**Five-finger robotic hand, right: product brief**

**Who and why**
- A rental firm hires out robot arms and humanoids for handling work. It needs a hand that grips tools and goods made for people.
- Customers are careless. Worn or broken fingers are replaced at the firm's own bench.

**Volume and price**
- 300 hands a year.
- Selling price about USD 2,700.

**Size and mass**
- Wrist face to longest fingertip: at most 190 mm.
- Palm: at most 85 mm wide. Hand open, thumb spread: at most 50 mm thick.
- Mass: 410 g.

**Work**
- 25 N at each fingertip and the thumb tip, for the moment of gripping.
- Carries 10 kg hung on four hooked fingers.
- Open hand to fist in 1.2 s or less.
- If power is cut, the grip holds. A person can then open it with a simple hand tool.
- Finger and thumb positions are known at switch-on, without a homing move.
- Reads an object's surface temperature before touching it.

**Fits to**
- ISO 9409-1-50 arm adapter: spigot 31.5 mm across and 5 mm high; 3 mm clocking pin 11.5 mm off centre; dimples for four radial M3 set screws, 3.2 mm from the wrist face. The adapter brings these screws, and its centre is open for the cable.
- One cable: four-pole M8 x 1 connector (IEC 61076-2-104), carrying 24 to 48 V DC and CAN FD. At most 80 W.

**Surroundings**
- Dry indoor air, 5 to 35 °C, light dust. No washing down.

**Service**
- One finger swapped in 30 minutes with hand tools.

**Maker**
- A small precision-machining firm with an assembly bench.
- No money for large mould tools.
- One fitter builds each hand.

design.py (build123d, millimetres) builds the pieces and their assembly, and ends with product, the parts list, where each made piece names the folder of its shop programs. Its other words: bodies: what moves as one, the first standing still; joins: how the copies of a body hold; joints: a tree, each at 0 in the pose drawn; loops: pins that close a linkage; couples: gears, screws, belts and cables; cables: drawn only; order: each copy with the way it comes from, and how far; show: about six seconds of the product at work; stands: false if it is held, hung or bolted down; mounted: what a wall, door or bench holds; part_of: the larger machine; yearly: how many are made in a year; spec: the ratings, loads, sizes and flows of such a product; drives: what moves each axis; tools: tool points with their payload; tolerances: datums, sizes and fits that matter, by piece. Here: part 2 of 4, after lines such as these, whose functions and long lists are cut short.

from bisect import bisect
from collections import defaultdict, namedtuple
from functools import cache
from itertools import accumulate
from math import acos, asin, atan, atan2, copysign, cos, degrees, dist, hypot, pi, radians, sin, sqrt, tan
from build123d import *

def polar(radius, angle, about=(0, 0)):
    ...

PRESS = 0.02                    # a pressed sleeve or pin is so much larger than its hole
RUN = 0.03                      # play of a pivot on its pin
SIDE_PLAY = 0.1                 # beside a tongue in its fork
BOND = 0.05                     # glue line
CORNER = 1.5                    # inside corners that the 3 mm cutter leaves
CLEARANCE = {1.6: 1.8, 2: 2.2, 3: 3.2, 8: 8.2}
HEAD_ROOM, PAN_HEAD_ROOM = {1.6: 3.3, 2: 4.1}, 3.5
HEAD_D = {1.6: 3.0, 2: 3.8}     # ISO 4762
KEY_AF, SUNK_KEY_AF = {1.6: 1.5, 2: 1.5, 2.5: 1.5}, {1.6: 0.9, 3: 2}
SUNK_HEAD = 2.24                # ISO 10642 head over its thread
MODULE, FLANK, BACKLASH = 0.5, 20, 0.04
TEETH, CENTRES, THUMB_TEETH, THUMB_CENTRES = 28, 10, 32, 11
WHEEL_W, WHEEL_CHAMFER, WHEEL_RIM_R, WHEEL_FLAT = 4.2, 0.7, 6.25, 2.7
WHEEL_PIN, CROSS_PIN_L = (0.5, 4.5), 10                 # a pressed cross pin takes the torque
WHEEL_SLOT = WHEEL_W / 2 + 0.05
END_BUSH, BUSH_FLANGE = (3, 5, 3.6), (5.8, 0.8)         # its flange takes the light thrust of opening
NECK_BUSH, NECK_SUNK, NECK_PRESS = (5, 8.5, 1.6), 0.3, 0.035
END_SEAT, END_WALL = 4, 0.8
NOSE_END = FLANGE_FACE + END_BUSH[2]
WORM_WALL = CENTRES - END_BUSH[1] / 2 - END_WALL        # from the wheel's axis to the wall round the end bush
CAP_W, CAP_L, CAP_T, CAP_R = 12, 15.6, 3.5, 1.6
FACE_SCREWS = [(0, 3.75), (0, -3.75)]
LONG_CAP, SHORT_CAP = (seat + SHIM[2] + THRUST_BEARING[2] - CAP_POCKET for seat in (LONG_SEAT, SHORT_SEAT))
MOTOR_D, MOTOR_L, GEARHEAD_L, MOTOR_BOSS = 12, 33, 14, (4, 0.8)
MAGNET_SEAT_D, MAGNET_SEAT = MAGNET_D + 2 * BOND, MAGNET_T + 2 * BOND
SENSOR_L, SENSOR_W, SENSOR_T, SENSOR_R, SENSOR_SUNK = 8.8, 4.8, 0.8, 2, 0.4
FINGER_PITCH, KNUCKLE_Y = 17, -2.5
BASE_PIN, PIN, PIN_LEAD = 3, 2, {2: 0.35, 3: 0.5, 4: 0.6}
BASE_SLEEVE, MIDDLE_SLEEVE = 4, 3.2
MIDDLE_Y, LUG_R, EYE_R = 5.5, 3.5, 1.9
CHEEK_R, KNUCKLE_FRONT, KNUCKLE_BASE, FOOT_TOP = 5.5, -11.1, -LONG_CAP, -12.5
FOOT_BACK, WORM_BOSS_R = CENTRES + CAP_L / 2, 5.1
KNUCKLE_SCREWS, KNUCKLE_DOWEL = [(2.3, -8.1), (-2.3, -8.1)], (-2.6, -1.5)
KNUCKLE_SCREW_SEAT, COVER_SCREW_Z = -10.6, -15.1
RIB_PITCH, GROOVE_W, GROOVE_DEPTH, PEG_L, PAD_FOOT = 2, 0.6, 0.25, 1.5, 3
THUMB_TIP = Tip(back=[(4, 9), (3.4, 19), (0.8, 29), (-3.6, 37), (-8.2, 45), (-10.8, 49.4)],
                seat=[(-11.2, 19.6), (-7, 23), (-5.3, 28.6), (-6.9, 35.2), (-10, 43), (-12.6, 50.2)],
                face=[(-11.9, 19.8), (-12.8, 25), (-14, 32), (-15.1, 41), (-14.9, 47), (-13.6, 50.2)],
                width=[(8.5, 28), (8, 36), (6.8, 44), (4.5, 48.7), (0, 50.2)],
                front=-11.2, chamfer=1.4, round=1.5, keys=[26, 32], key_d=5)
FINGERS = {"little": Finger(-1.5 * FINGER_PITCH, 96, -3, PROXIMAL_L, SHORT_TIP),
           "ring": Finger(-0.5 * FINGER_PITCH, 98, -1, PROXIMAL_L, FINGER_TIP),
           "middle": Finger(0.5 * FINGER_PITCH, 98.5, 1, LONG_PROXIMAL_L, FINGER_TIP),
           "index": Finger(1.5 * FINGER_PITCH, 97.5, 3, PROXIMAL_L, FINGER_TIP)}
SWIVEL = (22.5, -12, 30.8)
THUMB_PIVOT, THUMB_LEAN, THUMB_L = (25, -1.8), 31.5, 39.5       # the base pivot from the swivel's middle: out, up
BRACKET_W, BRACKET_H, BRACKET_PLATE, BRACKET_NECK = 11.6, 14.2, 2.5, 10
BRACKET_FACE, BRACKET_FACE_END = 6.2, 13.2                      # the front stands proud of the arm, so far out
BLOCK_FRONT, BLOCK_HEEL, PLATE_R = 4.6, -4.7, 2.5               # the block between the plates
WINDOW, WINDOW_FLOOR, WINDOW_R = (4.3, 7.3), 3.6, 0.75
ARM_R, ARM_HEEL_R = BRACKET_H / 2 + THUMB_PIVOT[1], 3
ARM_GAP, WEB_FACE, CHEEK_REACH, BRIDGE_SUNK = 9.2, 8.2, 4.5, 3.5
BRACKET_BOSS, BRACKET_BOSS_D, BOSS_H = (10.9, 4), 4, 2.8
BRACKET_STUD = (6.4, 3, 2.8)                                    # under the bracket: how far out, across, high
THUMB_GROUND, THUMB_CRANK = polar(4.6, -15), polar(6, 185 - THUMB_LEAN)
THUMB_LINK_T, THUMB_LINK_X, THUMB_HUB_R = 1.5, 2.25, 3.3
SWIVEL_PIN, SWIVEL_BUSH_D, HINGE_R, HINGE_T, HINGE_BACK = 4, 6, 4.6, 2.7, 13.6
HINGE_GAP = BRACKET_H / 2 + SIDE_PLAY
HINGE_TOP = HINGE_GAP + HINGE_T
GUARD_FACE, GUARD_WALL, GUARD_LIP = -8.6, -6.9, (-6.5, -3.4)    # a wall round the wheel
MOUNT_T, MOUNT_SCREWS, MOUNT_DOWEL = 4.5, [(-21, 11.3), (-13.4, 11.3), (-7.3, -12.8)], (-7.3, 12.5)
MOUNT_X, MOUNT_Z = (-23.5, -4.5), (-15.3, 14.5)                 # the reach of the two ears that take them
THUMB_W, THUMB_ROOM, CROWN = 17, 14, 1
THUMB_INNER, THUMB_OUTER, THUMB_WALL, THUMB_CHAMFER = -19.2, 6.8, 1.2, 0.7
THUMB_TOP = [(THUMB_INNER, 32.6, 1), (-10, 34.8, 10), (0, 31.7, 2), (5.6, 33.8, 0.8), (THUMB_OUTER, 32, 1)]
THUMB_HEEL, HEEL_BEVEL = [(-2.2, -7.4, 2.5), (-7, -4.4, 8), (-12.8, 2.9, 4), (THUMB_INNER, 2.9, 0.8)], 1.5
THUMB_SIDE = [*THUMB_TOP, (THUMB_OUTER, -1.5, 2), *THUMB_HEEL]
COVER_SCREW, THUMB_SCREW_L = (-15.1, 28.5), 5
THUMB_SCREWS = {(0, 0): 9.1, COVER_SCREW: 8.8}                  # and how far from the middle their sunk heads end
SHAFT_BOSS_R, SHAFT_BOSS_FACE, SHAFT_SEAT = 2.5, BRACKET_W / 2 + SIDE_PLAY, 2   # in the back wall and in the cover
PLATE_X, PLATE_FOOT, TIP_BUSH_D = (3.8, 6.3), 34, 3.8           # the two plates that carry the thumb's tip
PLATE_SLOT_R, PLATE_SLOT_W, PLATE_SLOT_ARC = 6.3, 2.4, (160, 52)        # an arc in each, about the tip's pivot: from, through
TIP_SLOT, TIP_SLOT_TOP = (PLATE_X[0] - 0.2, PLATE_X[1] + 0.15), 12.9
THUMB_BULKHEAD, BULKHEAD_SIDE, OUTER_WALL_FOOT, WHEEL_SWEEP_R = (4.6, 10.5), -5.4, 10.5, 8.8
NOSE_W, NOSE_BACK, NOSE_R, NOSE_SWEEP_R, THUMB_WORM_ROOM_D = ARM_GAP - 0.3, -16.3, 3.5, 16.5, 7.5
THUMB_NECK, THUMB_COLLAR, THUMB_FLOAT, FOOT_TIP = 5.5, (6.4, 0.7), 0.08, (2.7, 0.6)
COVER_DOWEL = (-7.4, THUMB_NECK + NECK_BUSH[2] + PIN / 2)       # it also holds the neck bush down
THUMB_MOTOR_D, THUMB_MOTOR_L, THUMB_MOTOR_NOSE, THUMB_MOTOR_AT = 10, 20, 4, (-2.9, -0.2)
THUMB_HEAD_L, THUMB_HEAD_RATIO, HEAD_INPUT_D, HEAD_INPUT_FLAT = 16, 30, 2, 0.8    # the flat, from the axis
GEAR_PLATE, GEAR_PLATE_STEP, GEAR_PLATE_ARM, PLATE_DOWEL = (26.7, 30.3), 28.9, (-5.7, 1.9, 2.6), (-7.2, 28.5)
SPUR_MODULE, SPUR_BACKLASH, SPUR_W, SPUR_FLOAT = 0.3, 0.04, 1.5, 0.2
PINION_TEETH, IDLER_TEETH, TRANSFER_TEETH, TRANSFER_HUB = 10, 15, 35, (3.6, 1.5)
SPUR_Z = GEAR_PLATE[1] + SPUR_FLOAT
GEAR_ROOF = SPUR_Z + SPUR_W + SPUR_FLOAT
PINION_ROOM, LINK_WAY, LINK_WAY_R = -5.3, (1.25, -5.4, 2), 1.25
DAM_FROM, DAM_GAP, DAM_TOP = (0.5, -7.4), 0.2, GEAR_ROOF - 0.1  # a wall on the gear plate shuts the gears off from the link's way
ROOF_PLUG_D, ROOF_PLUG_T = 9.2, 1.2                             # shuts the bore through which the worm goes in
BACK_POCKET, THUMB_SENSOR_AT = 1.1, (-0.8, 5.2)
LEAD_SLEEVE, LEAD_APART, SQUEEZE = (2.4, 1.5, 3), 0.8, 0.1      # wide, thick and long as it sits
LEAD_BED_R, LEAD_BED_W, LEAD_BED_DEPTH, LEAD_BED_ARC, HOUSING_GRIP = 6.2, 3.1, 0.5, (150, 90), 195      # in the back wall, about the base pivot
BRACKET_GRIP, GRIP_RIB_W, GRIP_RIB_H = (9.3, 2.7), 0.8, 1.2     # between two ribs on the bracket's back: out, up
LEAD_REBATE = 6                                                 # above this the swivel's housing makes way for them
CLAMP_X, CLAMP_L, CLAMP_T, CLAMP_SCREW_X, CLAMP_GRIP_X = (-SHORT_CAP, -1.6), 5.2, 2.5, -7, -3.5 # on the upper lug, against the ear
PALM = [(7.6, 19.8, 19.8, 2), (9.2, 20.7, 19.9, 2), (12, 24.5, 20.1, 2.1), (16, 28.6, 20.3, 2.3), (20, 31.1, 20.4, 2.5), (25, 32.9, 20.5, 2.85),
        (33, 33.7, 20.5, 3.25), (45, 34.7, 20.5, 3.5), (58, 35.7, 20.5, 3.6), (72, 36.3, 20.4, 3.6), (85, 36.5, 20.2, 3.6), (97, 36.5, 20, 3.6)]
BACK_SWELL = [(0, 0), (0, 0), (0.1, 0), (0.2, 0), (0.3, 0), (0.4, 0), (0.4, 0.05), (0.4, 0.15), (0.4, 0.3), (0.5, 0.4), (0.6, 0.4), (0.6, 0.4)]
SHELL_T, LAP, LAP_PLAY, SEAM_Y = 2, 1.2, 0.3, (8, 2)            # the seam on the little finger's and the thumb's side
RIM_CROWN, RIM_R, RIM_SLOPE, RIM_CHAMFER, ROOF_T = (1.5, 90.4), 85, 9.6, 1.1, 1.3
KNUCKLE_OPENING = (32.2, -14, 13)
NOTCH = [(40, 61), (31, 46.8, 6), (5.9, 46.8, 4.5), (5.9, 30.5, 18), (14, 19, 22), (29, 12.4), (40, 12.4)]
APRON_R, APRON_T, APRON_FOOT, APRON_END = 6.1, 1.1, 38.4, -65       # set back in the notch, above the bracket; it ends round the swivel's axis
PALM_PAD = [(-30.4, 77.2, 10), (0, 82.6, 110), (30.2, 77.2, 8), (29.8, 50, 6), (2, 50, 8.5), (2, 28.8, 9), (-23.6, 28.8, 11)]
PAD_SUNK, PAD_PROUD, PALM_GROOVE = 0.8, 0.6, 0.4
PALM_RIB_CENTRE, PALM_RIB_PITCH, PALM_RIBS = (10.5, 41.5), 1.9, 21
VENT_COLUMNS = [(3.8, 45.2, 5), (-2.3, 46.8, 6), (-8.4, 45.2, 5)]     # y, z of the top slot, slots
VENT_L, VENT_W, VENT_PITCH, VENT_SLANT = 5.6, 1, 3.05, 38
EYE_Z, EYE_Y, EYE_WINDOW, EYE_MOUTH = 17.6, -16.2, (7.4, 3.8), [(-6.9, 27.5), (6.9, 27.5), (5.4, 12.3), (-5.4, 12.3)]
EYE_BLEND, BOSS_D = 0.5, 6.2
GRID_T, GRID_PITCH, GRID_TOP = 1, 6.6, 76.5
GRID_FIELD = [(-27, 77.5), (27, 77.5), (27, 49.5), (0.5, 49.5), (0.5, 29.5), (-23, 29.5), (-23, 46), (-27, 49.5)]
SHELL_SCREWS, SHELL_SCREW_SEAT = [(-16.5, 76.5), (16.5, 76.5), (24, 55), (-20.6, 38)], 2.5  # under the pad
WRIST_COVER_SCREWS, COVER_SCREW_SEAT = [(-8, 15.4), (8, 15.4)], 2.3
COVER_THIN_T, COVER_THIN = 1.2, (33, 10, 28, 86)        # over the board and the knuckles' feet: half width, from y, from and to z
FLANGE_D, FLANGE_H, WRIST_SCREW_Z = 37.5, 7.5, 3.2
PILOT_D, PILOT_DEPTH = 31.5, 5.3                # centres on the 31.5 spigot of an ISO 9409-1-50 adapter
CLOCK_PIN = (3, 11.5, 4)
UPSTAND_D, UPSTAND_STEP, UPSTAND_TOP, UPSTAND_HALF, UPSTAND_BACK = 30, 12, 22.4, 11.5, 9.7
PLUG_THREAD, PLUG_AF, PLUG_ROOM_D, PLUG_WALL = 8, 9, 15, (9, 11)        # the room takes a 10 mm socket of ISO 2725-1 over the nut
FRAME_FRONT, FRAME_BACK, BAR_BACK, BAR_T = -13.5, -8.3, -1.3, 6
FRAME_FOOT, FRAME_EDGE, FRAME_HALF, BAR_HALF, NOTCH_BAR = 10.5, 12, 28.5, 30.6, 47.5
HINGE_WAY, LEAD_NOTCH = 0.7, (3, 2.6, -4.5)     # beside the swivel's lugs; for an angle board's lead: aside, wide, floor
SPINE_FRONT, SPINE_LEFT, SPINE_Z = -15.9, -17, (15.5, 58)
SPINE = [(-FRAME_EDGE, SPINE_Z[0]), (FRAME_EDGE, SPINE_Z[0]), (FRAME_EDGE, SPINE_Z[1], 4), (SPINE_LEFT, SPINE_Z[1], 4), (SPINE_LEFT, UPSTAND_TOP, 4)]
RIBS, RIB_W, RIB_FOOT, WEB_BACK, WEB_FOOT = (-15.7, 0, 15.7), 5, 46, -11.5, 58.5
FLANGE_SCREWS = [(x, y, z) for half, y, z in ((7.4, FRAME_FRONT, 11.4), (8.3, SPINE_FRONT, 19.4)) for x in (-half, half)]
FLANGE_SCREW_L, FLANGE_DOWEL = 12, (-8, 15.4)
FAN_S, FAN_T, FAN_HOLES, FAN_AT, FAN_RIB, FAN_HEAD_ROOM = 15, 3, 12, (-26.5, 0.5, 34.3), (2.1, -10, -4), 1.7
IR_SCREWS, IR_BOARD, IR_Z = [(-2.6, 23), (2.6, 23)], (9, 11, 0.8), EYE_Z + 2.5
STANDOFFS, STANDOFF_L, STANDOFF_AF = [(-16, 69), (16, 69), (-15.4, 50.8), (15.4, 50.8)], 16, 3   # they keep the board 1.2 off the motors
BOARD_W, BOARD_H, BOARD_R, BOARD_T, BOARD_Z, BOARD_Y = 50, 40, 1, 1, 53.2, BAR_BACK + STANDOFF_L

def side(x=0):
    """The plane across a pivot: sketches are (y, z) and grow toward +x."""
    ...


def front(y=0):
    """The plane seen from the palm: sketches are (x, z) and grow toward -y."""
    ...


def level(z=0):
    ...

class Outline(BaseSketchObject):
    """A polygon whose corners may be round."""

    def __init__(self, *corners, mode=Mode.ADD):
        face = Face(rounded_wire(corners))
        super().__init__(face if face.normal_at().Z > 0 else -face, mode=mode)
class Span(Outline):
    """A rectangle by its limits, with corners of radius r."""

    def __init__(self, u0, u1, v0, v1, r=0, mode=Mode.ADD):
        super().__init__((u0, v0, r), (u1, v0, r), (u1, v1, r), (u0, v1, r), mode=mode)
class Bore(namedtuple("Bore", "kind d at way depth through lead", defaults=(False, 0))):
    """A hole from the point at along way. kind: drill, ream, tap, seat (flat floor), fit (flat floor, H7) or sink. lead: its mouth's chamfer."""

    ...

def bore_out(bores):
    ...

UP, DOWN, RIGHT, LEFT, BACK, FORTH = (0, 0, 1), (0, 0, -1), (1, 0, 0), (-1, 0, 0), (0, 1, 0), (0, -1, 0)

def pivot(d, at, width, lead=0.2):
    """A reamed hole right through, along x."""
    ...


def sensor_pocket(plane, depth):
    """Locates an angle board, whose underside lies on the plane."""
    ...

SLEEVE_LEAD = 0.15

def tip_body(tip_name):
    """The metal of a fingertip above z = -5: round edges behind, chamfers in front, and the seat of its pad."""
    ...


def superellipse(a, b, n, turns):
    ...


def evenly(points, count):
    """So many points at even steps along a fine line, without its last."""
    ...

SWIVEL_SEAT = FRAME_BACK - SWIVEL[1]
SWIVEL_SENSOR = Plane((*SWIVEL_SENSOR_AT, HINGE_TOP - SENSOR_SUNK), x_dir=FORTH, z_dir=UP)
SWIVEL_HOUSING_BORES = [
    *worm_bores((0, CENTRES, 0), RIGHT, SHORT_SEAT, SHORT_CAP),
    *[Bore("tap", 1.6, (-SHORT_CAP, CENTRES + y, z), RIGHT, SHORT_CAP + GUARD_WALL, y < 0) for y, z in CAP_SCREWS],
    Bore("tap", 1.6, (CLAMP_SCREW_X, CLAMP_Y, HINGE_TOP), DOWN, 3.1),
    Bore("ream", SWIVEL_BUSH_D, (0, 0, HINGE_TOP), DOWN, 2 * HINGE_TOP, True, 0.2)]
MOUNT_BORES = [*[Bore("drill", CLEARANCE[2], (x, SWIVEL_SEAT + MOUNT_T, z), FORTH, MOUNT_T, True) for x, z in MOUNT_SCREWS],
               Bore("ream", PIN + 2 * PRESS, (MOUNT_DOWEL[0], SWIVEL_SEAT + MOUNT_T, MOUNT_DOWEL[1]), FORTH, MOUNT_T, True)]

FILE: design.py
@cache
def make_swivel_housing():
    """About the swivel axis, square with the palm. The bracket turns between its two lugs, which stand wide apart."""
    # the upper lug stands above the bracket; the worm's block and the ears
    (lip_x, lip_y), seat = GUARD_LIP, SWIVEL_SEAT
    with BuildPart() as housing:
        with BuildSketch():
            Outline((-SHORT_CAP, -HINGE_R, 1), (HINGE_R, -HINGE_R, HINGE_R), (HINGE_R, seat, 4), (NOSE_END, WORM_WALL), (NOSE_END, HINGE_BACK), (-SHORT_CAP, HINGE_BACK))
        extrude(amount=HINGE_TOP, both=True)
        with BuildSketch():
            Outline((-SHORT_CAP, WORM_WALL), (NOSE_END, WORM_WALL), (NOSE_END, CENTRES + CAP_W / 2, 1), (-SHORT_CAP, CENTRES + CAP_W / 2))
        extrude(amount=CAP_L / 2, both=True)
        # two ears reach to the frame, the upper one over the motor
        with BuildSketch(front(seat)):
            Span(*MOUNT_X, CAP_L / 2 + 0.2, MOUNT_Z[1])
            Span(-SHORT_CAP, MOUNT_X[1], MOUNT_Z[0], -HINGE_GAP)
        extrude(amount=-MOUNT_T)
        # room of the bracket, and of its wheel behind the guard's lip
        with BuildSketch():
            Outline((lip_x, -2 * HINGE_R), (2 * NOSE_END, -2 * HINGE_R), (2 * NOSE_END, WORM_WALL), (GUARD_WALL, WORM_WALL), (GUARD_WALL, lip_y), (lip_x, lip_y))
        extrude(amount=HINGE_GAP, both=True, mode=Mode.SUBTRACT)
        with BuildSketch(side(GUARD_FACE)):
            Span(lip_y, seat, -HINGE_GAP, HINGE_GAP, CORNER)
        extrude(amount=-GUARD_FACE, mode=Mode.SUBTRACT)
        # the thumb's leads rise here
        with BuildSketch(level(LEAD_REBATE)):
            Span(HINGE_R, 2 * NOSE_END, 0, 2 * HINGE_BACK)
        extrude(amount=HINGE_TOP, mode=Mode.SUBTRACT)
        add(sensor_pocket(SWIVEL_SENSOR, SENSOR_SUNK), mode=Mode.SUBTRACT)
        bore_out(SWIVEL_HOUSING_BORES + MOUNT_BORES)
    return housing.part


CLAMP_BORES = [Bore("drill", CLEARANCE[1.6], (CLAMP_SCREW_X, 0, 0), UP, CLAMP_T, True)]


@cache
def make_lead_clamp():
    """Squeezes the sleeve of the thumb's leads onto the swivel's housing, so that no pull reaches their plug."""
    wide, thick, _ = LEAD_SLEEVE
    with BuildPart() as clamp:
        with BuildSketch():
            Span(*CLAMP_X, -CLAMP_L / 2, CLAMP_L / 2, 0.5)
        extrude(amount=CLAMP_T)
        with BuildSketch():
            with Locations((CLAMP_GRIP_X, 0)):
                Rectangle(wide, 2 * CLAMP_L)
        extrude(amount=thick - SQUEEZE, mode=Mode.SUBTRACT)
        bore_out(CLAMP_BORES)
    return clamp.part


GROUND_PIN, CROSS_PIN = (THUMB_PIVOT[0] + THUMB_GROUND[0], THUMB_PIVOT[1] + THUMB_GROUND[1]), (-WHEEL_PIN[0], WHEEL_PIN[1])
BRACKET_BORES = [Bore("ream", SWIVEL_PIN, (0, 0, BRACKET_H / 2), DOWN, BRACKET_H, True),
                 Bore("ream", PIN, (*CROSS_PIN, BRACKET_H / 2), DOWN, (BRACKET_H + CROSS_PIN_L) / 2),
                 pivot(BASE_SLEEVE, THUMB_PIVOT, BRACKET_W, 0), pivot(PIN, GROUND_PIN, BRACKET_W, 0)]


@cache
def make_swivel_bracket():
    """About the middle of the swivel: a block that holds the swivel's wheel, and two arms to the cheeks that hold the thumb's."""
    half, high, (out, up) = BRACKET_W / 2, BRACKET_H / 2, THUMB_PIVOT
    between, end = high - BRACKET_PLATE, out + 2 * ARM_R
    with BuildPart() as bracket:
        with BuildSketch(side()):
            Outline((BLOCK_HEEL, -high), (out + ARM_R, -high, ARM_HEEL_R), (out + ARM_R, up + ARM_R, ARM_R), (out - 3.5, up + ARM_R, 6), (BRACKET_NECK, high), (BLOCK_HEEL, high))
            with Locations(GROUND_PIN):
                Circle(EYE_R)
        extrude(amount=BRACKET_FACE, both=True)
        with BuildSketch():
            Outline((-half, end), (-half, 0), (0, 0), (0, BLOCK_HEEL), (BRACKET_FACE, BLOCK_HEEL, PLATE_R), (BRACKET_FACE, BRACKET_FACE_END), (half, BRACKET_FACE_END), (half, end))
            Circle(half)
        extrude(amount=high, both=True, mode=Mode.INTERSECT)
        # the block's front lies back from the plates, and the window deeper still
        for near, floor in ((2 * BLOCK_HEEL, BLOCK_FRONT), (WINDOW[0], WINDOW_FLOOR)):
            with BuildSketch(side(floor)):
                Span(near, WINDOW[1], -between, between, WINDOW_R)
            extrude(amount=half, mode=Mode.SUBTRACT)
        with BuildSketch(side(BRACKET_FACE)):
            with Locations(BRACKET_BOSS):
                Circle(BRACKET_BOSS_D / 2)
        extrude(amount=BOSS_H)
        with BuildSketch(level(-high)):
            with Locations((0, BRACKET_STUD[0])):
                Circle(BRACKET_STUD[1] / 2)
        extrude(amount=-BRACKET_STUD[2])
        # two ribs on the back hold the leads' sleeve
        wide, _, long = LEAD_SLEEVE
        with BuildSketch(side(-half)):
            with Locations(BRACKET_GRIP), GridLocations(wide + GRIP_RIB_W, 0, 2, 1):
                RectangleRounded(GRIP_RIB_W, long, 0.3)
        extrude(amount=-GRIP_RIB_H)
        # slot of the swivel's wheel, from the back; room for the thumb's nose; slot of the thumb's wheel and link
        with BuildSketch(side(WHEEL_FLAT + 0.1)):
            Span(2 * BLOCK_HEEL, WINDOW[1], -WHEEL_SLOT, WHEEL_SLOT, 1)
        extrude(amount=-BRACKET_W, mode=Mode.SUBTRACT)
        with BuildSketch():
            Span(-ARM_GAP / 2, ARM_GAP / 2, WEB_FACE, out - CHEEK_REACH, CORNER)
        extrude(amount=high, both=True, mode=Mode.SUBTRACT)
        with BuildSketch(level(up - BRIDGE_SUNK)):
            Span(-WHEEL_SLOT, THUMB_LINK_X + THUMB_LINK_T + SIDE_PLAY, out - 2 * CHEEK_REACH, end)
        extrude(amount=BRACKET_H, mode=Mode.SUBTRACT)
        # seats of the two magnets, each opened toward its wheel's cross pin
        for plane, axis, way, width in ((level(high), (0, 0), CROSS_PIN, PIN + 1), (side(MAGNET_SEAT - half), THUMB_PIVOT, GROUND_PIN, 2 * EYE_R + 0.8)):
            with BuildSketch(plane):
                SlotArc(Edge.make_line(axis, way), width)
                with Locations(axis):
                    Circle(MAGNET_SEAT_D / 2)
            extrude(amount=-MAGNET_SEAT, mode=Mode.SUBTRACT)
        bore_out(BRACKET_BORES)
    return bracket.part


def crown_section(way):
    """Across the thumb's cover (way 1) or its housing's back wall (way -1), as (x, y): a shallow arch with a chamfer toward the palm."""
    edge, inside = way * THUMB_W / 2, way * THUMB_ROOM / 2
    with BuildSketch() as section:
        with BuildLine():
            ThreePointArc((edge, THUMB_INNER + THUMB_CHAMFER), (edge + way * CROWN, (THUMB_INNER + THUMB_OUTER) / 2), (edge, THUMB_OUTER))
            Polyline((edge, THUMB_OUTER), (edge, THUMB_OUTER + 1), (inside, THUMB_OUTER + 1), (inside, THUMB_INNER - 0.5),
                     (edge - way * (THUMB_CHAMFER + 0.5), THUMB_INNER - 0.5), (edge, THUMB_INNER + THUMB_CHAMFER))
        make_face()
    return section.sketch


def thumb_wall(way):
    """The crowned wall, of the cover (way 1) or of the housing (way -1)."""
    with BuildPart() as wall:
        with BuildSketch(side()):
            Outline(*THUMB_SIDE)
        extrude(amount=way * THUMB_W)
        extrude(crown_section(way), amount=50, both=True, mode=Mode.INTERSECT)
    return wall.part


def shaft_boss(way):
    """On that wall's inside: it takes the end of the pivot shaft, and stands beside the bracket's sleeve."""
    with BuildPart() as boss:
        with BuildSketch(side(way * THUMB_ROOM / 2)):
            Circle(SHAFT_BOSS_R)
        extrude(amount=way * (SHAFT_BOSS_FACE - THUMB_ROOM / 2))
    return boss.part


THUMB_SHAFT_L, THUMB_SHAFT_THREAD = 2 * (SHAFT_BOSS_FACE + SHAFT_SEAT), 4.5


def screw_seats(way):
    outside = THUMB_W / 2 + CROWN
    return [Bore(kind, d, (way * outside, *at), (-way, 0, 0), outside - THUMB_ROOM / 2, True) for at, top in THUMB_SCREWS.items()
            for kind, d in (("sink", 1.6 * SUNK_HEAD + 2 * (outside - top)), ("drill", CLEARANCE[1.6]))]


def shaft_seat(way):
    return Bore("fit", BASE_PIN + 2 * PRESS, (way * SHAFT_BOSS_FACE, 0, 0), (way, 0, 0), SHAFT_SEAT)


def dowel_seat(way, at):
    return Bore("fit", PIN + 2 * PRESS, (way * THUMB_ROOM / 2, *at), (way, 0, 0), 1.2)


THUMB_COVER_BORES = [*screw_seats(1), shaft_seat(1), dowel_seat(1, COVER_DOWEL)]
BEVEL_TOP = THUMB_W / 2 + CROWN + 0.1
BEVEL_LINE = [tuple(3 * a - 2 * b for a, b in zip(THUMB_HEEL[0][:2], THUMB_HEEL[1])), *THUMB_HEEL[1:-1], (THUMB_INNER - 3, THUMB_HEEL[-1][1])]


@cache
def make_thumb_cover():
    with BuildPart() as cover:
        add(thumb_wall(1))
        add(shaft_boss(1))
        # a bevel along the heel
        with BuildPart(mode=Mode.INTERSECT):
            with BuildSketch(side(BEVEL_TOP - HEEL_BEVEL)) as heel:
                Outline(*BEVEL_LINE, (THUMB_INNER - 3, THUMB_L), (2 * THUMB_OUTER, THUMB_L), (2 * THUMB_OUTER, BEVEL_LINE[0][1]))
            extrude(amount=-THUMB_W)
            add(Solid.extrude_taper(heel.sketch.face(), (HEEL_BEVEL, 0, 0), 45))
        bore_out(THUMB_COVER_BORES)
    return cover.part


THUMB_SENSOR = Plane((-THUMB_ROOM / 2 - BACK_POCKET, *THUMB_SENSOR_AT), x_dir=BACK, z_dir=RIGHT)
THUMB_MOTOR_TAIL, NECK_TOP, TANG_WAY = GEAR_PLATE_STEP - THUMB_MOTOR_L, THUMB_NECK + NECK_BUSH[2], 3.4
THUMB_HOUSING_SEATS = [shaft_seat(-1), dowel_seat(-1, PLATE_DOWEL)]
THUMB_HOUSING_BORES = [
    Bore("seat", ROOF_PLUG_D, (0, -THUMB_CENTRES, THUMB_L + 6), DOWN, THUMB_L + 6 - PLATE_FOOT + ROOF_PLUG_T),
    Bore("seat", NECK_BUSH[1] + 0.2, (0, -THUMB_CENTRES, THUMB_L + 6), DOWN, THUMB_L + 6 - NECK_TOP),
    Bore("fit", NECK_BUSH[1], (0, -THUMB_CENTRES, NECK_TOP), DOWN, NECK_BUSH[2]),
    Bore("seat", THUMB_WORM_ROOM_D, (0, -THUMB_CENTRES, THUMB_NECK), DOWN, THUMB_NECK + END_SEAT),
    Bore("ream", END_BUSH[1], (0, -THUMB_CENTRES, -END_SEAT), DOWN, NOSE_END - END_SEAT, True),
    *screw_seats(-1),
    Bore("ream", PIN, (THUMB_ROOM / 2, *COVER_DOWEL), LEFT, 11.3),
    *[Bore("tap", 2.5, (way * PLATE_X[1], 0, THUMB_L), (-way, 0, 0), PLATE_X[1] - PLATE_X[0], True) for way in (1, -1)]]

@cache
def make_thumb_housing():
    """About the base pivot: a tray for motor and gearhead, with the worm's nose below and two plates for the tip above."""
    room, (low, high), motor_y = THUMB_ROOM / 2, THUMB_BULKHEAD, THUMB_MOTOR_AT[1]
    inner, outer, eaves = THUMB_INNER + THUMB_WALL, THUMB_OUTER - THUMB_WALL, SPUR_Z
    with BuildPart() as housing:
        add(thumb_wall(-1))
        with BuildSketch(side()):
            Outline(*THUMB_TOP, (THUMB_OUTER, OUTER_WALL_FOOT), (BULKHEAD_SIDE, OUTER_WALL_FOOT), (BULKHEAD_SIDE, low), (THUMB_INNER, low))
        extrude(amount=room, both=True)
        # plates for the tip
        with BuildSketch(side()):
            Outline((-18.4, eaves), (-17, 35.6, 2), (-12.5, 39.8, 3), (-11.4, 45, 1), (3.2, THUMB_L + 3.2, 3.1), (3.2, eaves))
        extrude(amount=PLATE_X[1], both=True)
        with BuildSketch(level(PLATE_FOOT)):
            Span(-PLATE_X[0], PLATE_X[0], THUMB_INNER, THUMB_OUTER)
        extrude(amount=12, mode=Mode.SUBTRACT)
        with BuildSketch(side()):
            SlotArc(Edge.make_circle(PLATE_SLOT_R, Plane((0, THUMB_L, 0)), PLATE_SLOT_ARC[0], sum(PLATE_SLOT_ARC)), PLATE_SLOT_W)
        extrude(amount=PLATE_X[1], both=True, mode=Mode.SUBTRACT)
        # nose: a channel round three sides of the worm, whose floor holds the foot bush
        with BuildPart():
            with BuildSketch(level(low)):
                mouth = END_BUSH[1] / 2 + END_WALL - THUMB_CENTRES
                Outline((-NOSE_W / 2, mouth), (-NOSE_W / 2, NOSE_BACK, NOSE_R), (NOSE_W / 2, NOSE_BACK, NOSE_R), (NOSE_W / 2, mouth))
            extrude(amount=-low - NOSE_END)
            with BuildSketch(side()):
                Circle(NOSE_SWEEP_R)
                Span(THUMB_INNER, 0, 0, low)
            extrude(amount=room, both=True, mode=Mode.INTERSECT)
        # the tray, the wheel's sweep, and the higher roof over the spur gears
        with BuildSketch(side()):
            Outline((outer, high), (outer, eaves, CORNER), (BULKHEAD_SIDE, eaves), (BULKHEAD_SIDE, GEAR_ROOF, CORNER), (inner, GEAR_ROOF, CORNER), (inner, high, CORNER))
            Circle(WHEEL_SWEEP_R)
        extrude(amount=room, both=True, mode=Mode.SUBTRACT)
        add(shaft_boss(-1))
        with BuildSketch(side(PINION_ROOM)):
            Span(-THUMB_CENTRES, GEAR_PLATE_ARM[2], GEAR_PLATE[0], GEAR_ROOF, CORNER)
        extrude(amount=THUMB_ROOM, mode=Mode.SUBTRACT)
        with BuildSketch(side(PLATE_X[1])):
            Span(BULKHEAD_SIDE, 3.2, GEAR_PLATE[0], THUMB_L)
        extrude(amount=room, mode=Mode.SUBTRACT)
        # ways of the link and of the gearhead's tang
        with BuildSketch(level(GEAR_PLATE[1])):
            Span(LINK_WAY[0], PLATE_X[0], *LINK_WAY[1:], LINK_WAY_R)
        extrude(amount=12, mode=Mode.SUBTRACT)
        with BuildSketch(side()):
            Span(-THUMB_CENTRES - TANG_WAY / 2, TANG_WAY / 2 - THUMB_CENTRES, NECK_TOP, 2 * high, 1)
        extrude(amount=room, mode=Mode.SUBTRACT)
        # in the back wall: beds of the motor, the angle board and the leads
        with BuildSketch(side(-room)):
            Span(motor_y - 3.2, motor_y + 3.2, THUMB_SENSOR_AT[1], eaves - 0.1, SENSOR_R)
        extrude(amount=-BACK_POCKET, mode=Mode.SUBTRACT)
        add(sensor_pocket(THUMB_SENSOR, BACK_POCKET), mode=Mode.SUBTRACT)
        with BuildSketch(side(-room)):
            SlotArc(Edge.make_circle(LEAD_BED_R, Plane.XY, LEAD_BED_ARC[0], sum(LEAD_BED_ARC)), LEAD_BED_W)
        extrude(amount=-LEAD_BED_DEPTH, mode=Mode.SUBTRACT)
        bore_out(THUMB_HOUSING_BORES + THUMB_HOUSING_SEATS)
    return housing.part


@cache
def make_roof_plug():
    """Bonded in on its shoulder, flush with the roof, so that dirt stays out of the spur gears and their grease stays in."""
    with BuildPart() as plug:
        with BuildSketch():
            Circle(ROOF_PLUG_D / 2 - BOND)
        extrude(amount=ROOF_PLUG_T)
        chamfer(plug.edges().sort_by(Axis.Z)[0], SLEEVE_LEAD / 2)
    return plug.part


def spur_centres(teeth, mate):
    return SPUR_MODULE * (teeth + mate) / 2


def idler_place():
    """Between the transfer gear and the pinion, on the back wall's side, away from the link."""
    head, near, far = (0, -THUMB_CENTRES), spur_centres(IDLER_TEETH, TRANSFER_TEETH), spur_centres(IDLER_TEETH, PINION_TEETH)
    apart, toward = dist(head, THUMB_MOTOR_AT), degrees(atan2(THUMB_MOTOR_AT[1] - head[1], THUMB_MOTOR_AT[0]))
    return polar(near, toward + degrees(acos((near ** 2 + apart ** 2 - far ** 2) / (2 * near * apart))), head)


IDLER_AT, HEAD_SCREWS, HEAD_SCREW_SEAT = idler_place(), [(y, -THUMB_CENTRES) for _, y in FACE_SCREWS], GEAR_PLATE[1] - 1.7
GEAR_PLATE_BORES = [
    Bore("ream", MOTOR_BOSS[0] + RUN, (0, -THUMB_CENTRES, GEAR_PLATE[1]), DOWN, GEAR_PLATE[1] - GEAR_PLATE[0], True),
    *[Bore("drill", CLEARANCE[1.6], (*at, HEAD_SCREW_SEAT), DOWN, HEAD_SCREW_SEAT - GEAR_PLATE[0], True) for at in HEAD_SCREWS],
    *[Bore(kind, d, (*at, GEAR_PLATE[1]), DOWN, GEAR_PLATE[1] - GEAR_PLATE_STEP, True) for kind, d, at in (("tap", THUMB_MOTOR_NOSE, THUMB_MOTOR_AT), ("ream", PIN, IDLER_AT))]]
GEAR_PLATE_JIG_BORES = [*[Bore("tap", 1.6, (way * THUMB_ROOM / 2, *COVER_SCREW), (-way, 0, 0), 4) for way in (1, -1)],
                        Bore("ream", PIN, (-THUMB_ROOM / 2, *PLATE_DOWEL), RIGHT, 4.2)]


@cache
def make_gear_plate():
    """Carries the thumb's gearhead, motor and idler as one module, and is clamped between the housing's back wall and the cover."""
    room, (low, high), (left, right, end), inner = THUMB_ROOM / 2, GEAR_PLATE, GEAR_PLATE_ARM, THUMB_INNER + THUMB_WALL + 0.05
    with BuildPart() as plate:
        with BuildSketch(level(low)):
            Outline((-room, inner), (room, inner), (room, BULKHEAD_SIDE), (right, BULKHEAD_SIDE, CORNER), (right, end), (left, end, 1), (left, BULKHEAD_SIDE + 2), (-room, BULKHEAD_SIDE))
        extrude(amount=high - low)
        # the dam, whose end follows the roof's round corner
        (x, y), dam_end = DAM_FROM, end - SIDE_PLAY
        with BuildSketch(level(high)):
            Outline((x, y), (room, y), (room, BULKHEAD_SIDE), (right, BULKHEAD_SIDE, CORNER), (right, dam_end), (x, dam_end))
            with Locations((0, -THUMB_CENTRES)):
                Circle(SPUR_MODULE * (TRANSFER_TEETH / 2 + 1) + DAM_GAP, mode=Mode.SUBTRACT)
        extrude(amount=DAM_TOP - high)
        fillet(plate.edges().group_by(Axis.Z)[-1].sort_by(Axis.Y)[-1], CORNER)
        with BuildSketch(level(GEAR_PLATE_STEP)):
            Span(-THUMB_ROOM, THUMB_ROOM, BULKHEAD_SIDE, THUMB_OUTER)
        extrude(amount=low - high, mode=Mode.SUBTRACT)
        with BuildSketch(level(HEAD_SCREW_SEAT)):
            SlotArc(Edge.make_line(*HEAD_SCREWS), HEAD_ROOM[1.6])
        extrude(amount=high - low, mode=Mode.SUBTRACT)
        bore_out(GEAR_PLATE_BORES + GEAR_PLATE_JIG_BORES)
    return plate.part


@cache
def spur_outline(teeth):
    """Involute teeth, of which one points along +x."""
    pitch_r = SPUR_MODULE * teeth / 2
    base, root = pitch_r * cos(radians(FLANK)), pitch_r - 1.25 * SPUR_MODULE
    involute = lambda radius: tan(acos(base / radius)) - acos(base / radius)
    half = lambda radius: degrees((pi * SPUR_MODULE - SPUR_BACKLASH) / (4 * pitch_r) + involute(pitch_r) - involute(radius))
    radii = (max(base, root + 0.05), pitch_r + SPUR_MODULE / 4, pitch_r + SPUR_MODULE)
    with BuildSketch() as tooth:
        with BuildLine():
            low, high = ([polar(radius, way * half(radius)) for radius in radii] for way in (-1, 1))
            for flank in (low, high):
                ThreePointArc(flank)
            Line(low[-1], high[-1])
            Polyline(low[0], *[polar(root - 0.1, way * half(radii[0])) for way in (-1, 1)], high[0])
        make_face()
    with BuildSketch() as gear:
        Circle(root)
        with PolarLocations(0, teeth):
            add(tooth.sketch)
    return gear.sketch


@cache
def make_idler():
    with BuildPart() as idler:
        extrude(spur_outline(IDLER_TEETH), amount=SPUR_W, dir=UP)
        Hole((PIN + PRESS + RUN) / 2)
    return idler.part


def input_section(play=0):
    """Across the gearhead's input, which has a flat toward +x; with play, the bore that slips over it."""
    with BuildSketch() as section:
        Circle((HEAD_INPUT_D + play) / 2)
        Span(HEAD_INPUT_FLAT + play / 2, HEAD_INPUT_D, -HEAD_INPUT_D, HEAD_INPUT_D, mode=Mode.SUBTRACT)
    return section.sketch


@cache
def make_transfer_gear():
    """Slips onto the gearhead's input by hand, down to the end of the flat that turns it, and is bonded."""
    with BuildPart() as gear:
        extrude(spur_outline(TRANSFER_TEETH), amount=SPUR_W, dir=UP)
        Cylinder(TRANSFER_HUB[0] / 2, TRANSFER_HUB[1], align=(Align.CENTER, Align.CENTER, Align.MAX))
        extrude(input_section(BOND), amount=SPUR_W + TRANSFER_HUB[1], dir=UP, both=True, mode=Mode.SUBTRACT)
    return gear.part


THUMB_SHAFT_BORES = [Bore("tap", 1.6, (0, 0, way * THUMB_SHAFT_L / 2), (0, 0, -way), THUMB_SHAFT_THREAD) for way in (1, -1)]


@cache
def make_thumb_shaft():
    with BuildPart() as shaft:
        Cylinder((BASE_PIN + PRESS) / 2, THUMB_SHAFT_L)
        chamfer(shaft.edges().filter_by(GeomType.CIRCLE), SLEEVE_LEAD)
        bore_out(THUMB_SHAFT_BORES)
    return shaft.part


THUMB_TIP_BORES = [pivot(TIP_BUSH_D, (0, 0), THUMB_W, 0), Bore("ream", PIN, (THUMB_LINK_X - 0.05, *THUMB_CRANK), LEFT, THUMB_LINK_X - 0.05 + TIP_SLOT[0], True)]
TIP_BACK_WALL, TIP_HEEL, TONGUE_FRONT = 1, 6.3, -7.6


@cache
def make_thumb_tip():
    """About its pivot: two cheeks outside the housing's plates, and between these a tongue for the link."""
    tip = THUMB_TIP
    back, heel_r = tip.back[0][0], 3.4
    with BuildPart() as segment:
        add(tip_body("thumb"))
        with BuildSketch(side()):
            Outline((-13, 13.4), (-8, 11.8, 6), (-heel_r, 6.4, 8), (-heel_r, -heel_r, heel_r), (back, -heel_r, heel_r), (back, 1), (back + 1, 1), (back + 1, -6), (-13, -6))
        extrude(amount=THUMB_W, both=True, mode=Mode.SUBTRACT)
        with BuildSketch(front(TIP_BACK_WALL)):
            Span(-TIP_SLOT[1], TIP_SLOT[1], -8, TIP_SLOT_TOP, 1.25)
        extrude(amount=THUMB_W, mode=Mode.SUBTRACT)
        with BuildSketch(front(back + 1)):
            Span(-TIP_SLOT[1], TIP_SLOT[1], -8, TIP_HEEL, CORNER)
        extrude(amount=back + 1 - TIP_BACK_WALL, mode=Mode.SUBTRACT)
        with BuildSketch(side()):
            Outline((tip.front, TIP_SLOT_TOP + 1), (tip.front, 9.2, 2), (TONGUE_FRONT, 5), (TONGUE_FRONT, 0, 2.2), (-2.3, 0), (-2.3, TIP_HEEL),
                    (TIP_BACK_WALL, TIP_HEEL), (TIP_BACK_WALL, TIP_SLOT_TOP + 1))
        extrude(amount=TIP_SLOT[0], both=True)
        with BuildSketch(front(TIP_BACK_WALL)):
            Span(THUMB_LINK_X - 0.05, TIP_SLOT[1], -8, TIP_HEEL, 1.25)
        extrude(amount=THUMB_W, mode=Mode.SUBTRACT)
        bore_out(THUMB_TIP_BORES)
    return segment.part


# ---------------------------------------------------------------- Wrist and frame
def knuckle_place(finger):
    return Location((finger.x, KNUCKLE_Y, finger.z), (0, finger.splay, 0))


def on_knuckle(finger, *point):
    return tuple((knuckle_place(finger) * Pos(*point)).position)


def knuckle_way(finger, way):
    return tuple(Vector(*way).rotate(Axis.Y, finger.splay))


FLANGE_BORES = [
    *[Bore("tap", 3, (*polar(FLANGE_D / 2, a), WRIST_SCREW_Z), (*polar(-1, a), 0), (FLANGE_D - PILOT_D) / 2 + 0.2, True) for a in (45, 135, 225, 315)],
    Bore("ream", CLOCK_PIN[0], (CLOCK_PIN[1], 0, PILOT_DEPTH), UP, CLOCK_PIN[2]),
    *[Bore("tap", 3, (x, FRAME_BACK, z), BACK, y + FLANGE_SCREW_L + 0.8 - FRAME_BACK) for x, y, z in FLANGE_SCREWS],
    Bore("ream", PIN, (FLANGE_DOWEL[0], FRAME_BACK, FLANGE_DOWEL[1]), BACK, 3.8),
    *[Bore("tap", 2, (x, UPSTAND_BACK, z), FORTH, 3.5) for x, z in WRIST_COVER_SCREWS]]
FLANGE_CHAMFER, PLUG_SLOT = 0.4, PLUG_AF / 2 + 0.05


@cache
def make_wrist_flange():
    rim, pilot, hole, c = FLANGE_D / 2, PILOT_D / 2, CLEARANCE[PLUG_THREAD] / 2, FLANGE_CHAMFER
    with BuildPart() as flange:
        with BuildSketch(Plane.XZ):
            Outline((pilot + c, 0), (rim - c, 0), (rim, c), (rim, FLANGE_H), (UPSTAND_D / 2, FLANGE_H), (UPSTAND_D / 2, UPSTAND_TOP), (hole, UPSTAND_TOP),
                    (hole, PLUG_WALL[0]), (PLUG_ROOM_D / 2, PLUG_WALL[0]), (PLUG_ROOM_D / 2, PILOT_DEPTH), (pilot, PILOT_DEPTH), (pilot, c))
        revolve(axis=Axis.Z)
        # flats for the frame, the back cover and the swivel's ear
        for floor, half in ((FLANGE_H, FLANGE_D), (UPSTAND_STEP, UPSTAND_HALF)):
            with BuildSketch(level(floor)):
                Rectangle(FLANGE_D, FLANGE_D)
                Span(-half, half, FRAME_BACK, UPSTAND_BACK, mode=Mode.SUBTRACT)
            extrude(amount=UPSTAND_TOP, mode=Mode.SUBTRACT)
        # the wrist plug drops into this slot with its lead on, and its hexagon can't turn there
        with BuildSketch(level(PLUG_WALL[1])):
            Span(-PLUG_SLOT, PLUG_SLOT, -5.5, FLANGE_D, 3)
        extrude(amount=UPSTAND_TOP, mode=Mode.SUBTRACT)
        bore_out(FLANGE_BORES)
    return flange.part


FRAME_T, FRAME_LEFT = FRAME_BACK - FRAME_FRONT, FAN_AT[0] + FAN_RIB[0]
on_frame = lambda at: (SWIVEL[0] + at[0], SWIVEL[2] + at[1])
FAN_SCREWS = [(FAN_AT[1] - FAN_HOLES / 2, FAN_AT[2] + way * FAN_HOLES / 2) for way in (1, -1)]
FRAME_BORES = [
    *[Bore(kind, d, at, BACK, FRAME_BACK - at[1], True) for kind, d in (("sink", 3 * SUNK_HEAD), ("drill", CLEARANCE[3])) for at in FLANGE_SCREWS],
    *[Bore("tap", d, (x, FRAME_FRONT, z), BACK, FRAME_T, True) for d, places in ((1.6, IR_SCREWS), (2, SHELL_SCREWS[2:])) for x, z in places],
    *[Bore("tap", 2, (x, FRAME_FRONT, z), BACK, 4.2) for x, z in SHELL_SCREWS[:2]],
    *[Bore("tap", 2, (x, BAR_BACK, z), FORTH, 3.8) for x, z in STANDOFFS],
    *[Bore("tap", 2, (x, FRAME_BACK, z), FORTH, FRAME_BACK - (SPINE_FRONT if x < FRAME_EDGE else FRAME_FRONT), True) for x, z in map(on_frame, MOUNT_SCREWS)],
    *[Bore("ream", d, (x, FRAME_BACK, z), FORTH, 3.2) for d, (x, z) in ((PIN, on_frame(MOUNT_DOWEL)), (PIN + 2 * PRESS, FLANGE_DOWEL))]]
FRAME_JIG_BORES = [
    *[Bore("tap", 1.6, (FAN_AT[0], y, z), RIGHT, FAN_RIB[0], True) for y, z in FAN_SCREWS],
    *[Bore(kind, d, on_knuckle(f, *at, KNUCKLE_BASE), knuckle_way(f, DOWN), depth) for f in FINGERS.values() for kind, d, at, depth in (
        *[("tap", 2, at, 4.3) for at in KNUCKLE_SCREWS], ("ream", PIN, KNUCKLE_DOWEL, 3.5))]]


def seat_line(drop=0):
    """(x, z) along the four stepped and splayed seats of the knuckles, or so far below them."""
    return [on_knuckle(f, x, 0, KNUCKLE_BASE - drop)[::2] for f in FINGERS.values() for x in (-6.6, 6.6)]


@cache
def make_palm_frame():
    # the spine of the hand, from the wrist to the bar that carries the knuckles: a plate, thickened in front below and ribbed behind above
    ear = SWIVEL[0] + MOUNT_X[1]
    low, high = (SWIVEL[2] + way * (HINGE_TOP + HINGE_WAY) for way in (-1, 1))
    with BuildPart() as frame:
        with BuildSketch(front(SPINE_FRONT)):
            Outline((-FRAME_FOOT, FLANGE_H + 0.1), (FRAME_FOOT, FLANGE_H + 0.1), (FRAME_EDGE, UPSTAND_STEP, 2), (ear, SWIVEL[2] + MOUNT_Z[0], 2), (ear, low, 1),
                    (FRAME_EDGE, low, CORNER), (FRAME_EDGE, high, CORNER), (ear, high, 1), (ear, NOTCH_BAR, 2), (FRAME_HALF, NOTCH_BAR, 4), (BAR_HALF, 90), (-BAR_HALF, 90),
                    (-FRAME_HALF, 50, 4), (FRAME_LEFT, 44, 4), (FRAME_LEFT, 25, 2), (-FRAME_EDGE, UPSTAND_STEP, 2))
        extrude(amount=SPINE_FRONT - BAR_BACK)
        with BuildSketch(front()):
            Outline(*seat_line(), (40, 95), (-40, 95))
        extrude(amount=20, both=True, mode=Mode.SUBTRACT)
        # the front is lowered round the spine, and under the infrared module
        with BuildSketch(front(FRAME_FRONT)):
            Span(-40, 40, 0, 95)
            Outline(*SPINE, mode=Mode.SUBTRACT)
            Span(-IR_BOARD[0] / 2 - 0.1, IR_BOARD[0] / 2 + 0.1, 0, IR_Z + IR_BOARD[1] / 2 + 0.6, CORNER)
        extrude(amount=5, mode=Mode.SUBTRACT)
        # the back is lowered round the bar and its three ribs, and further between the ribs
        for floor, start in ((FRAME_BACK, 0), (WEB_BACK, WEB_FOOT)):
            with BuildSketch(front(floor)):
                Outline(*seat_line(BAR_T), (40, 70), (40, start), (-40, start), (-40, 70))
                for x in RIBS:
                    Span(x - RIB_W / 2, x + RIB_W / 2, RIB_FOOT, 90, 2, mode=Mode.SUBTRACT)
            extrude(amount=-15, mode=Mode.SUBTRACT)
        with BuildSketch(front(FAN_RIB[1])):
            Span(FAN_AT[0], FRAME_LEFT, FAN_AT[2] - FAN_S / 2, FAN_AT[2] + FAN_S / 2)
        extrude(amount=FAN_RIB[1] - FAN_RIB[2])
        # open notches for the leads of the angle boards
        aside, width, floor = LEAD_NOTCH
        with BuildSketch(front(floor)):
            with Locations([on_knuckle(finger, aside, 0, KNUCKLE_BASE - BAR_T / 2)[::2] for finger in FINGERS.values()]):
                Rectangle(width, 2 * BAR_T)
        extrude(amount=floor - BAR_BACK, mode=Mode.SUBTRACT)
        bore_out(FRAME_BORES + FRAME_JIG_BORES)
    return frame.part


# ---------------------------------------------------------------- Shells and palm pad
def smooth(rows, steps=40):
    """Fine rows on a curve through the given ones, which never overshoots them."""
    spans = [b[0] - a[0] for a, b in zip(rows, rows[1:])]
    rates = [[(v - u) / h for u, v in zip(a, b)] for a, b, h in zip(rows, rows[1:], spans)]
    slopes = [rates[0], *([2 * p * q / (p + q) if p * q > 0 else 0 for p, q in zip(a, b)] for a, b in zip(rates, rates[1:])), rates[-1]]
    return [tuple((1 + 2 * t) * (1 - t) ** 2 * a + t * (1 - t) ** 2 * h * p + t * t * (3 - 2 * t) * b + t * t * (t - 1) * h * q
                  for a, b, p, q in zip(rows[k], rows[k + 1], slopes[k], slopes[k + 1]))
            for k, h in enumerate(spans) for t in (i / steps for i in range(steps))] + [rows[-1]]


@cache
def palm_skin(inset=0):
    """The palm as one solid, or what lies so far inside it."""
    fine, sections = smooth([(*row, *swell) for row, swell in zip(PALM, BACK_SWELL)]), []
    rows = [*evenly(fine, 30), fine[-1]]
    for k, (z, a, b, n, deeper, fuller) in enumerate(rows):
        below, above = rows[max(k - 1, 0)], rows[min(k + 1, len(rows) - 1)]
        flare = hypot(1, (above[1] - below[1]) / (above[0] - below[0]))
        ring = [superellipse(a - inset * flare, b - inset + deeper * (sin(t) > 0), n + fuller * (sin(t) > 0), [t])[0] for t in (pi / 2 + i * pi / 400 for i in range(801))]
        points = [Vector(x, y, z - 0.1 * inset * (k == 0)) for x, y in evenly(ring, 32)]
        sections.append(Wire([Edge.make_spline(points, periodic=True, parameters=list(range(33)))]))
    return Solid.make_loft(sections)


def above_rim(drop=0):
    """All above the arched rim, which rises toward the back."""
    with BuildPart() as above:
        with BuildSketch(Plane((RIM_CROWN[0], 0, RIM_CROWN[1] - drop), x_dir=RIGHT, z_dir=Vector(FORTH).rotate(Axis.X, RIM_SLOPE))):
            Span(-50, 50, -30, 30)
            with Locations((0, -RIM_R)):
                Circle(RIM_R, mode=Mode.SUBTRACT)
        extrude(amount=40, both=True)
    return above.part


def before_seam(shift=0):
    """All on the palm's side of the seam."""
    with BuildPart() as before:
        with BuildSketch():
            Outline((-50, -40), (50, -40), (50, SEAM_Y[1] + shift), (0, SEAM_Y[1] + shift), (0, SEAM_Y[0] + shift), (-50, SEAM_Y[0] + shift))
        extrude(amount=110)
    return before.part


@cache
def pad_prism(grow=0, back=-8):
    with BuildPart() as prism:
        with BuildSketch(front(back)):
            Outline(*PALM_PAD)
            if grow:
                offset(amount=grow)
        extrude(amount=30 + back)
    return prism.part


def eye_funnel(grow=0, past=0):
    """The flared recess from which the infrared sensor looks out, or the wall round it."""
    w, h = EYE_WINDOW
    with BuildPart() as funnel:
        with BuildSketch(front(EYE_Y + past)):
            Outline(*[(x * (w / 2 + grow), EYE_Z + z * (h / 2 + grow), 0.4 + grow) for x, z in ((-1, 1), (1, 1), (1, -1), (-1, -1))])
        with BuildSketch(front(-PALM[5][2] - 0.2)):
            Outline(*[(x + copysign(grow, x), z + copysign(grow, z - EYE_Z), 1.3 + grow) for x, z in EYE_MOUTH])
        loft(ruled=True)
    return funnel.part


@cache
def whole_shell():
    """Both shells as one hollow body, open for the wrist, the knuckles and the thumb."""
    half, near, far = KNUCKLE_OPENING
    with BuildPart() as shell:
        add(palm_skin())
        add(above_rim(), mode=Mode.SUBTRACT)
        chamfer(shell.faces().sort_by(Axis.Z)[-1].edges(), RIM_CHAMFER)
        add(palm_skin(SHELL_T) - above_rim(ROOF_T), mode=Mode.SUBTRACT)
        with BuildSketch(level(78)):
            Span(-half, half, near, far, 1.5)
        extrude(amount=20, mode=Mode.SUBTRACT)
        with BuildSketch(front(SEAM_Y[1] + 0.05)):
            Outline(*NOTCH)
        extrude(amount=30, mode=Mode.SUBTRACT)
    return shell.part


def screw_posts(seats, way):
    """Posts inside a shell, from each seat along way to its wall."""
    with BuildPart() as posts:
        for seat in seats:
            with BuildSketch(Plane(seat, z_dir=way)):
                Circle(BOSS_D / 2)
            extrude(amount=12)
        add(palm_skin(PAD_SUNK), mode=Mode.INTERSECT)
    return posts.part


def post_bores(seats, way, under_head):
    return [bore for seat in seats for bore in (Bore("drill", CLEARANCE[2] + 0.2, seat, way, under_head, True),
                                                Bore("seat", HEAD_ROOM[2] + 0.2, tuple(Vector(seat) + Vector(way) * under_head), way, 12))]


def lap_zone(y0, y1):
    """The band along the seam in which the shells overlap."""
    with BuildPart() as zone:
        for x0, x1, y, low in ((-50, -5, SEAM_Y[0], 12), (5, 50, SEAM_Y[1], 62)):
            with BuildSketch(level(low + y0)):
                Span(x0, x1, y + y0, y + y1)
            extrude(amount=79 - low - 2 * y0)
    return zone.part


def shell_ribs():
    """From the skin to the frame's front and to its spine, so that the pad's load goes straight into metal."""
    with BuildPart() as ribs:
        with BuildSketch(front(FRAME_FRONT)):
            with Locations((0, GRID_TOP - 3.5 * GRID_PITCH)):
                with GridLocations(GRID_PITCH, 0, 9, 1):
                    Rectangle(GRID_T, 9 * GRID_PITCH)
                with GridLocations(0, GRID_PITCH, 1, 8):
                    Rectangle(9 * GRID_PITCH, GRID_T)
            Outline(*GRID_FIELD, mode=Mode.INTERSECT)
        extrude(amount=8)
        with BuildSketch(front(SPINE_FRONT)):
            Outline(*SPINE)
            offset(amount=0.4)
        extrude(amount=SPINE_FRONT - FRAME_FRONT, mode=Mode.SUBTRACT)
        add(palm_skin(SHELL_T - 0.5), mode=Mode.INTERSECT)
    return ribs.part


def notch_apron():
    """A wall set back in the thumb's notch, before the swivel's upper lug and the leads; a rim joins it to the notch's edge."""
    (x, y, _), (left, top, _) = SWIVEL, NOTCH[2]
    with BuildPart() as apron:
        with BuildSketch(front(y - APRON_R)):
            Span(left - APRON_T, x, APRON_FOOT, top + APRON_T)
            Outline(*NOTCH, mode=Mode.SUBTRACT)
        extrude(amount=SHELL_T)
        add(palm_skin(SHELL_T - 0.5), mode=Mode.INTERSECT)
        with BuildSketch(level(APRON_FOOT)):
            Span(left - APRON_T, x, y - APRON_R, y - APRON_R + APRON_T)
            SlotArc(Edge.make_circle(APRON_R - APRON_T / 2, Plane((x, y, 0)), -90, APRON_END), APRON_T)
        extrude(amount=top + APRON_T - APRON_FOOT)
    return apron.part


SHELL_SEATS = [(x, FRAME_FRONT, z) for x, z in SHELL_SCREWS]
COVER_SEATS = [*[on_knuckle(FINGERS[name], 0, FOOT_BACK, COVER_SCREW_Z) for name in ("ring", "middle")], *[(x, UPSTAND_BACK, z) for x, z in WRIST_COVER_SCREWS]]


@cache
def make_palm_shell():
    with BuildPart() as shell:
        add(whole_shell())
        add(before_seam(), mode=Mode.INTERSECT)
        add(lap_zone(-LAP - LAP_PLAY, 1) & palm_skin((SHELL_T - LAP_PLAY) / 2), mode=Mode.SUBTRACT)
        add(screw_posts(SHELL_SEATS, FORTH))
        add(shell_ribs())
        add(notch_apron())
        add(eye_funnel(1.5) & palm_skin(SHELL_T - 0.5))
        add(eye_funnel(past=0.01), mode=Mode.SUBTRACT)
        fillet(shell.edges(Select.LAST).filter_by(lambda e: palm_skin().shell().distance_to(e @ 0.5) < 0.01), EYE_BLEND)
        add(pad_prism(0.1) - palm_skin(PAD_SUNK), mode=Mode.SUBTRACT)
        with BuildSketch(side(-25)):
            for y, top, slots in VENT_COLUMNS:
                with Locations([(y, top - k * VENT_PITCH) for k in range(slots)]):
                    SlotOverall(VENT_L, VENT_W, rotation=VENT_SLANT)
        extrude(amount=-15, mode=Mode.SUBTRACT)
        bore_out(post_bores(SHELL_SEATS, FORTH, SHELL_SCREW_SEAT))
        # room for the head of the fan's lower screw
        bore_out([Bore("seat", PAN_HEAD_ROOM + 0.6, (FAN_AT[0] - FAN_T, *FAN_SCREWS[1]), LEFT, FAN_HEAD_ROOM)])
    return shell.part

@cache
def make_back_cover():
    # follows the palm's outline
    with BuildPart() as cover:
        add(whole_shell())
        add(before_seam(0.1) - (lap_zone(-LAP, 1) & palm_skin((SHELL_T + LAP_PLAY) / 2)), mode=Mode.SUBTRACT)
        half, near, low, high = COVER_THIN
        with BuildPart(mode=Mode.SUBTRACT):
            with BuildSketch(front(near)):
                Span(-half, half, low, high)
            extrude(amount=-15)
            add(palm_skin(COVER_THIN_T), mode=Mode.INTERSECT)
        add(screw_posts(COVER_SEATS, BACK))
        bore_out(post_bores(COVER_SEATS, BACK, COVER_SCREW_SEAT))
    return cover.part


@cache
def palm_pad_blank():
    """The pad's ribbed face, solid back to y = -8. The ribs run round the thumb's notch like the lines of a palm."""
    x, z = PALM_RIB_CENTRE
    first = x - PALM_PAD[4][0] + 1.3
    with BuildPart() as grooves:
        with BuildSketch(front(-8)):
            for inner in (first + k * PALM_RIB_PITCH for k in range(PALM_RIBS)):
                outer = inner + GROOVE_W
                Outline((x - outer, 20), (x - outer, z + outer, outer), (40, z + outer), (40, z + inner), (x - inner, z + inner, inner), (x - inner, 20))
            Outline(*[(0.985 * u, 55 + 0.97 * (v - 55), r) for u, v, r in PALM_PAD], mode=Mode.INTERSECT)
        extrude(amount=20)
        add(palm_skin(PALM_GROOVE - PAD_PROUD), mode=Mode.SUBTRACT)
    with BuildPart() as blank:
        add(pad_prism())
        add(palm_skin(-PAD_PROUD), mode=Mode.INTERSECT)
        add(grooves.part, mode=Mode.SUBTRACT)
    return blank.part


@cache
def make_palm_pad():
    with BuildPart() as pad:
        add(palm_pad_blank())
        add(palm_skin(PAD_SUNK - BOND), mode=Mode.SUBTRACT)
    return pad.part


# ---------------------------------------------------------------- Boards
BOARD_HOLES = [(-x, z - BOARD_Z) for x, z in STANDOFFS]


@cache
def make_main_board():
    with BuildPart() as board:
        with BuildSketch():
            RectangleRounded(BOARD_W, BOARD_H, BOARD_R)
        extrude(amount=BOARD_T)
        with Locations(BOARD_HOLES):
            Hole(CLEARANCE[2] / 2)
    return board.part


@cache
def make_angle_board():
    """Carries a three-axis Hall sensor beside the ring magnet, which reads the field's direction; bonded in."""
    with BuildPart() as board:
        with BuildSketch():
            RectangleRounded(SENSOR_L, SENSOR_W, SENSOR_R)
        extrude(amount=SENSOR_T)
    return board.part


# ---------------------------------------------------------------- Bought parts
@cache
def make_screw(d, length, head="cap"):
    """ISO 4762 cap, ISO 10642 sunk, ISO 7045 pan or ISO 7380 button head."""
    r, point = d / 2, 0.12 * d
    with BuildPart() as screw:
        with BuildSketch(Plane.XZ):
            if head == "cap":
                top = d
                Outline((0, -length), (r - point, -length), (r, point - length), (r, 0), (HEAD_D[d] / 2, 0), (HEAD_D[d] / 2, 0.9 * d), (HEAD_D[d] / 2 - 0.1 * d, d), (0, d))
            elif head == "sunk":
                top = 0
                Outline((0, -length), (r - point, -length), (r, point - length), (r, r - SUNK_HEAD * r), (SUNK_HEAD * r, 0), (0, 0))
            elif head == "pan":
                top = 0.8 * d
                Outline((0, -length), (r - point, -length), (r, point - length), (r, 0), (d, 0), (d, top, 0.45 * d), (0, top))
            else:
                top = 0.56 * d
                with BuildLine():
                    Polyline((0.38 * d, top), (0, top), (0, -length), (r - point, -length), (r, point - length), (r, 0), (0.94 * d, 0), (0.94 * d, 0.15 * top))
                    ThreePointArc((0.94 * d, 0.15 * top), (0.7 * d, 0.7 * top), (0.38 * d, top))
                make_face()
        revolve(axis=Axis.Z)
        with BuildSketch(level(top)):
            if head == "pan":
                with PolarLocations(0, 2, angular_range=180):
                    Rectangle(d, d / 4)
            else:
                RegularPolygon((SUNK_KEY_AF if head == "sunk" else KEY_AF)[d] / 2, 6, major_radius=False)
        extrude(amount=-0.45 * d, mode=Mode.SUBTRACT)
    return screw.part


@cache
def make_pin(d, length):
    """Oversize dowel pin, with its lead-in on z = 0."""
    r, lead_in, upright = (d + PRESS) / 2, PIN_LEAD[d], (Align.CENTER, Align.CENTER, Align.MIN)
    with BuildPart() as pin:
        with Locations((0, 0, lead_in)):
            Cylinder(r, length - lead_in, align=upright)
        fillet(pin.edges().sort_by(Axis.Z)[-1], 0.08 * d)
        Cone(r - lead_in * tan(radians(15)), r, lead_in, align=upright)
    return pin.part


@cache
def make_ring(bore, outside, width, edge=0):
    with BuildPart() as ring:
        Cylinder(outside / 2, width, align=(Align.CENTER, Align.CENTER, Align.MIN))
        if edge:
            chamfer(ring.edges().filter_by(GeomType.CIRCLE), edge)
        Hole(bore / 2)
    return ring.part
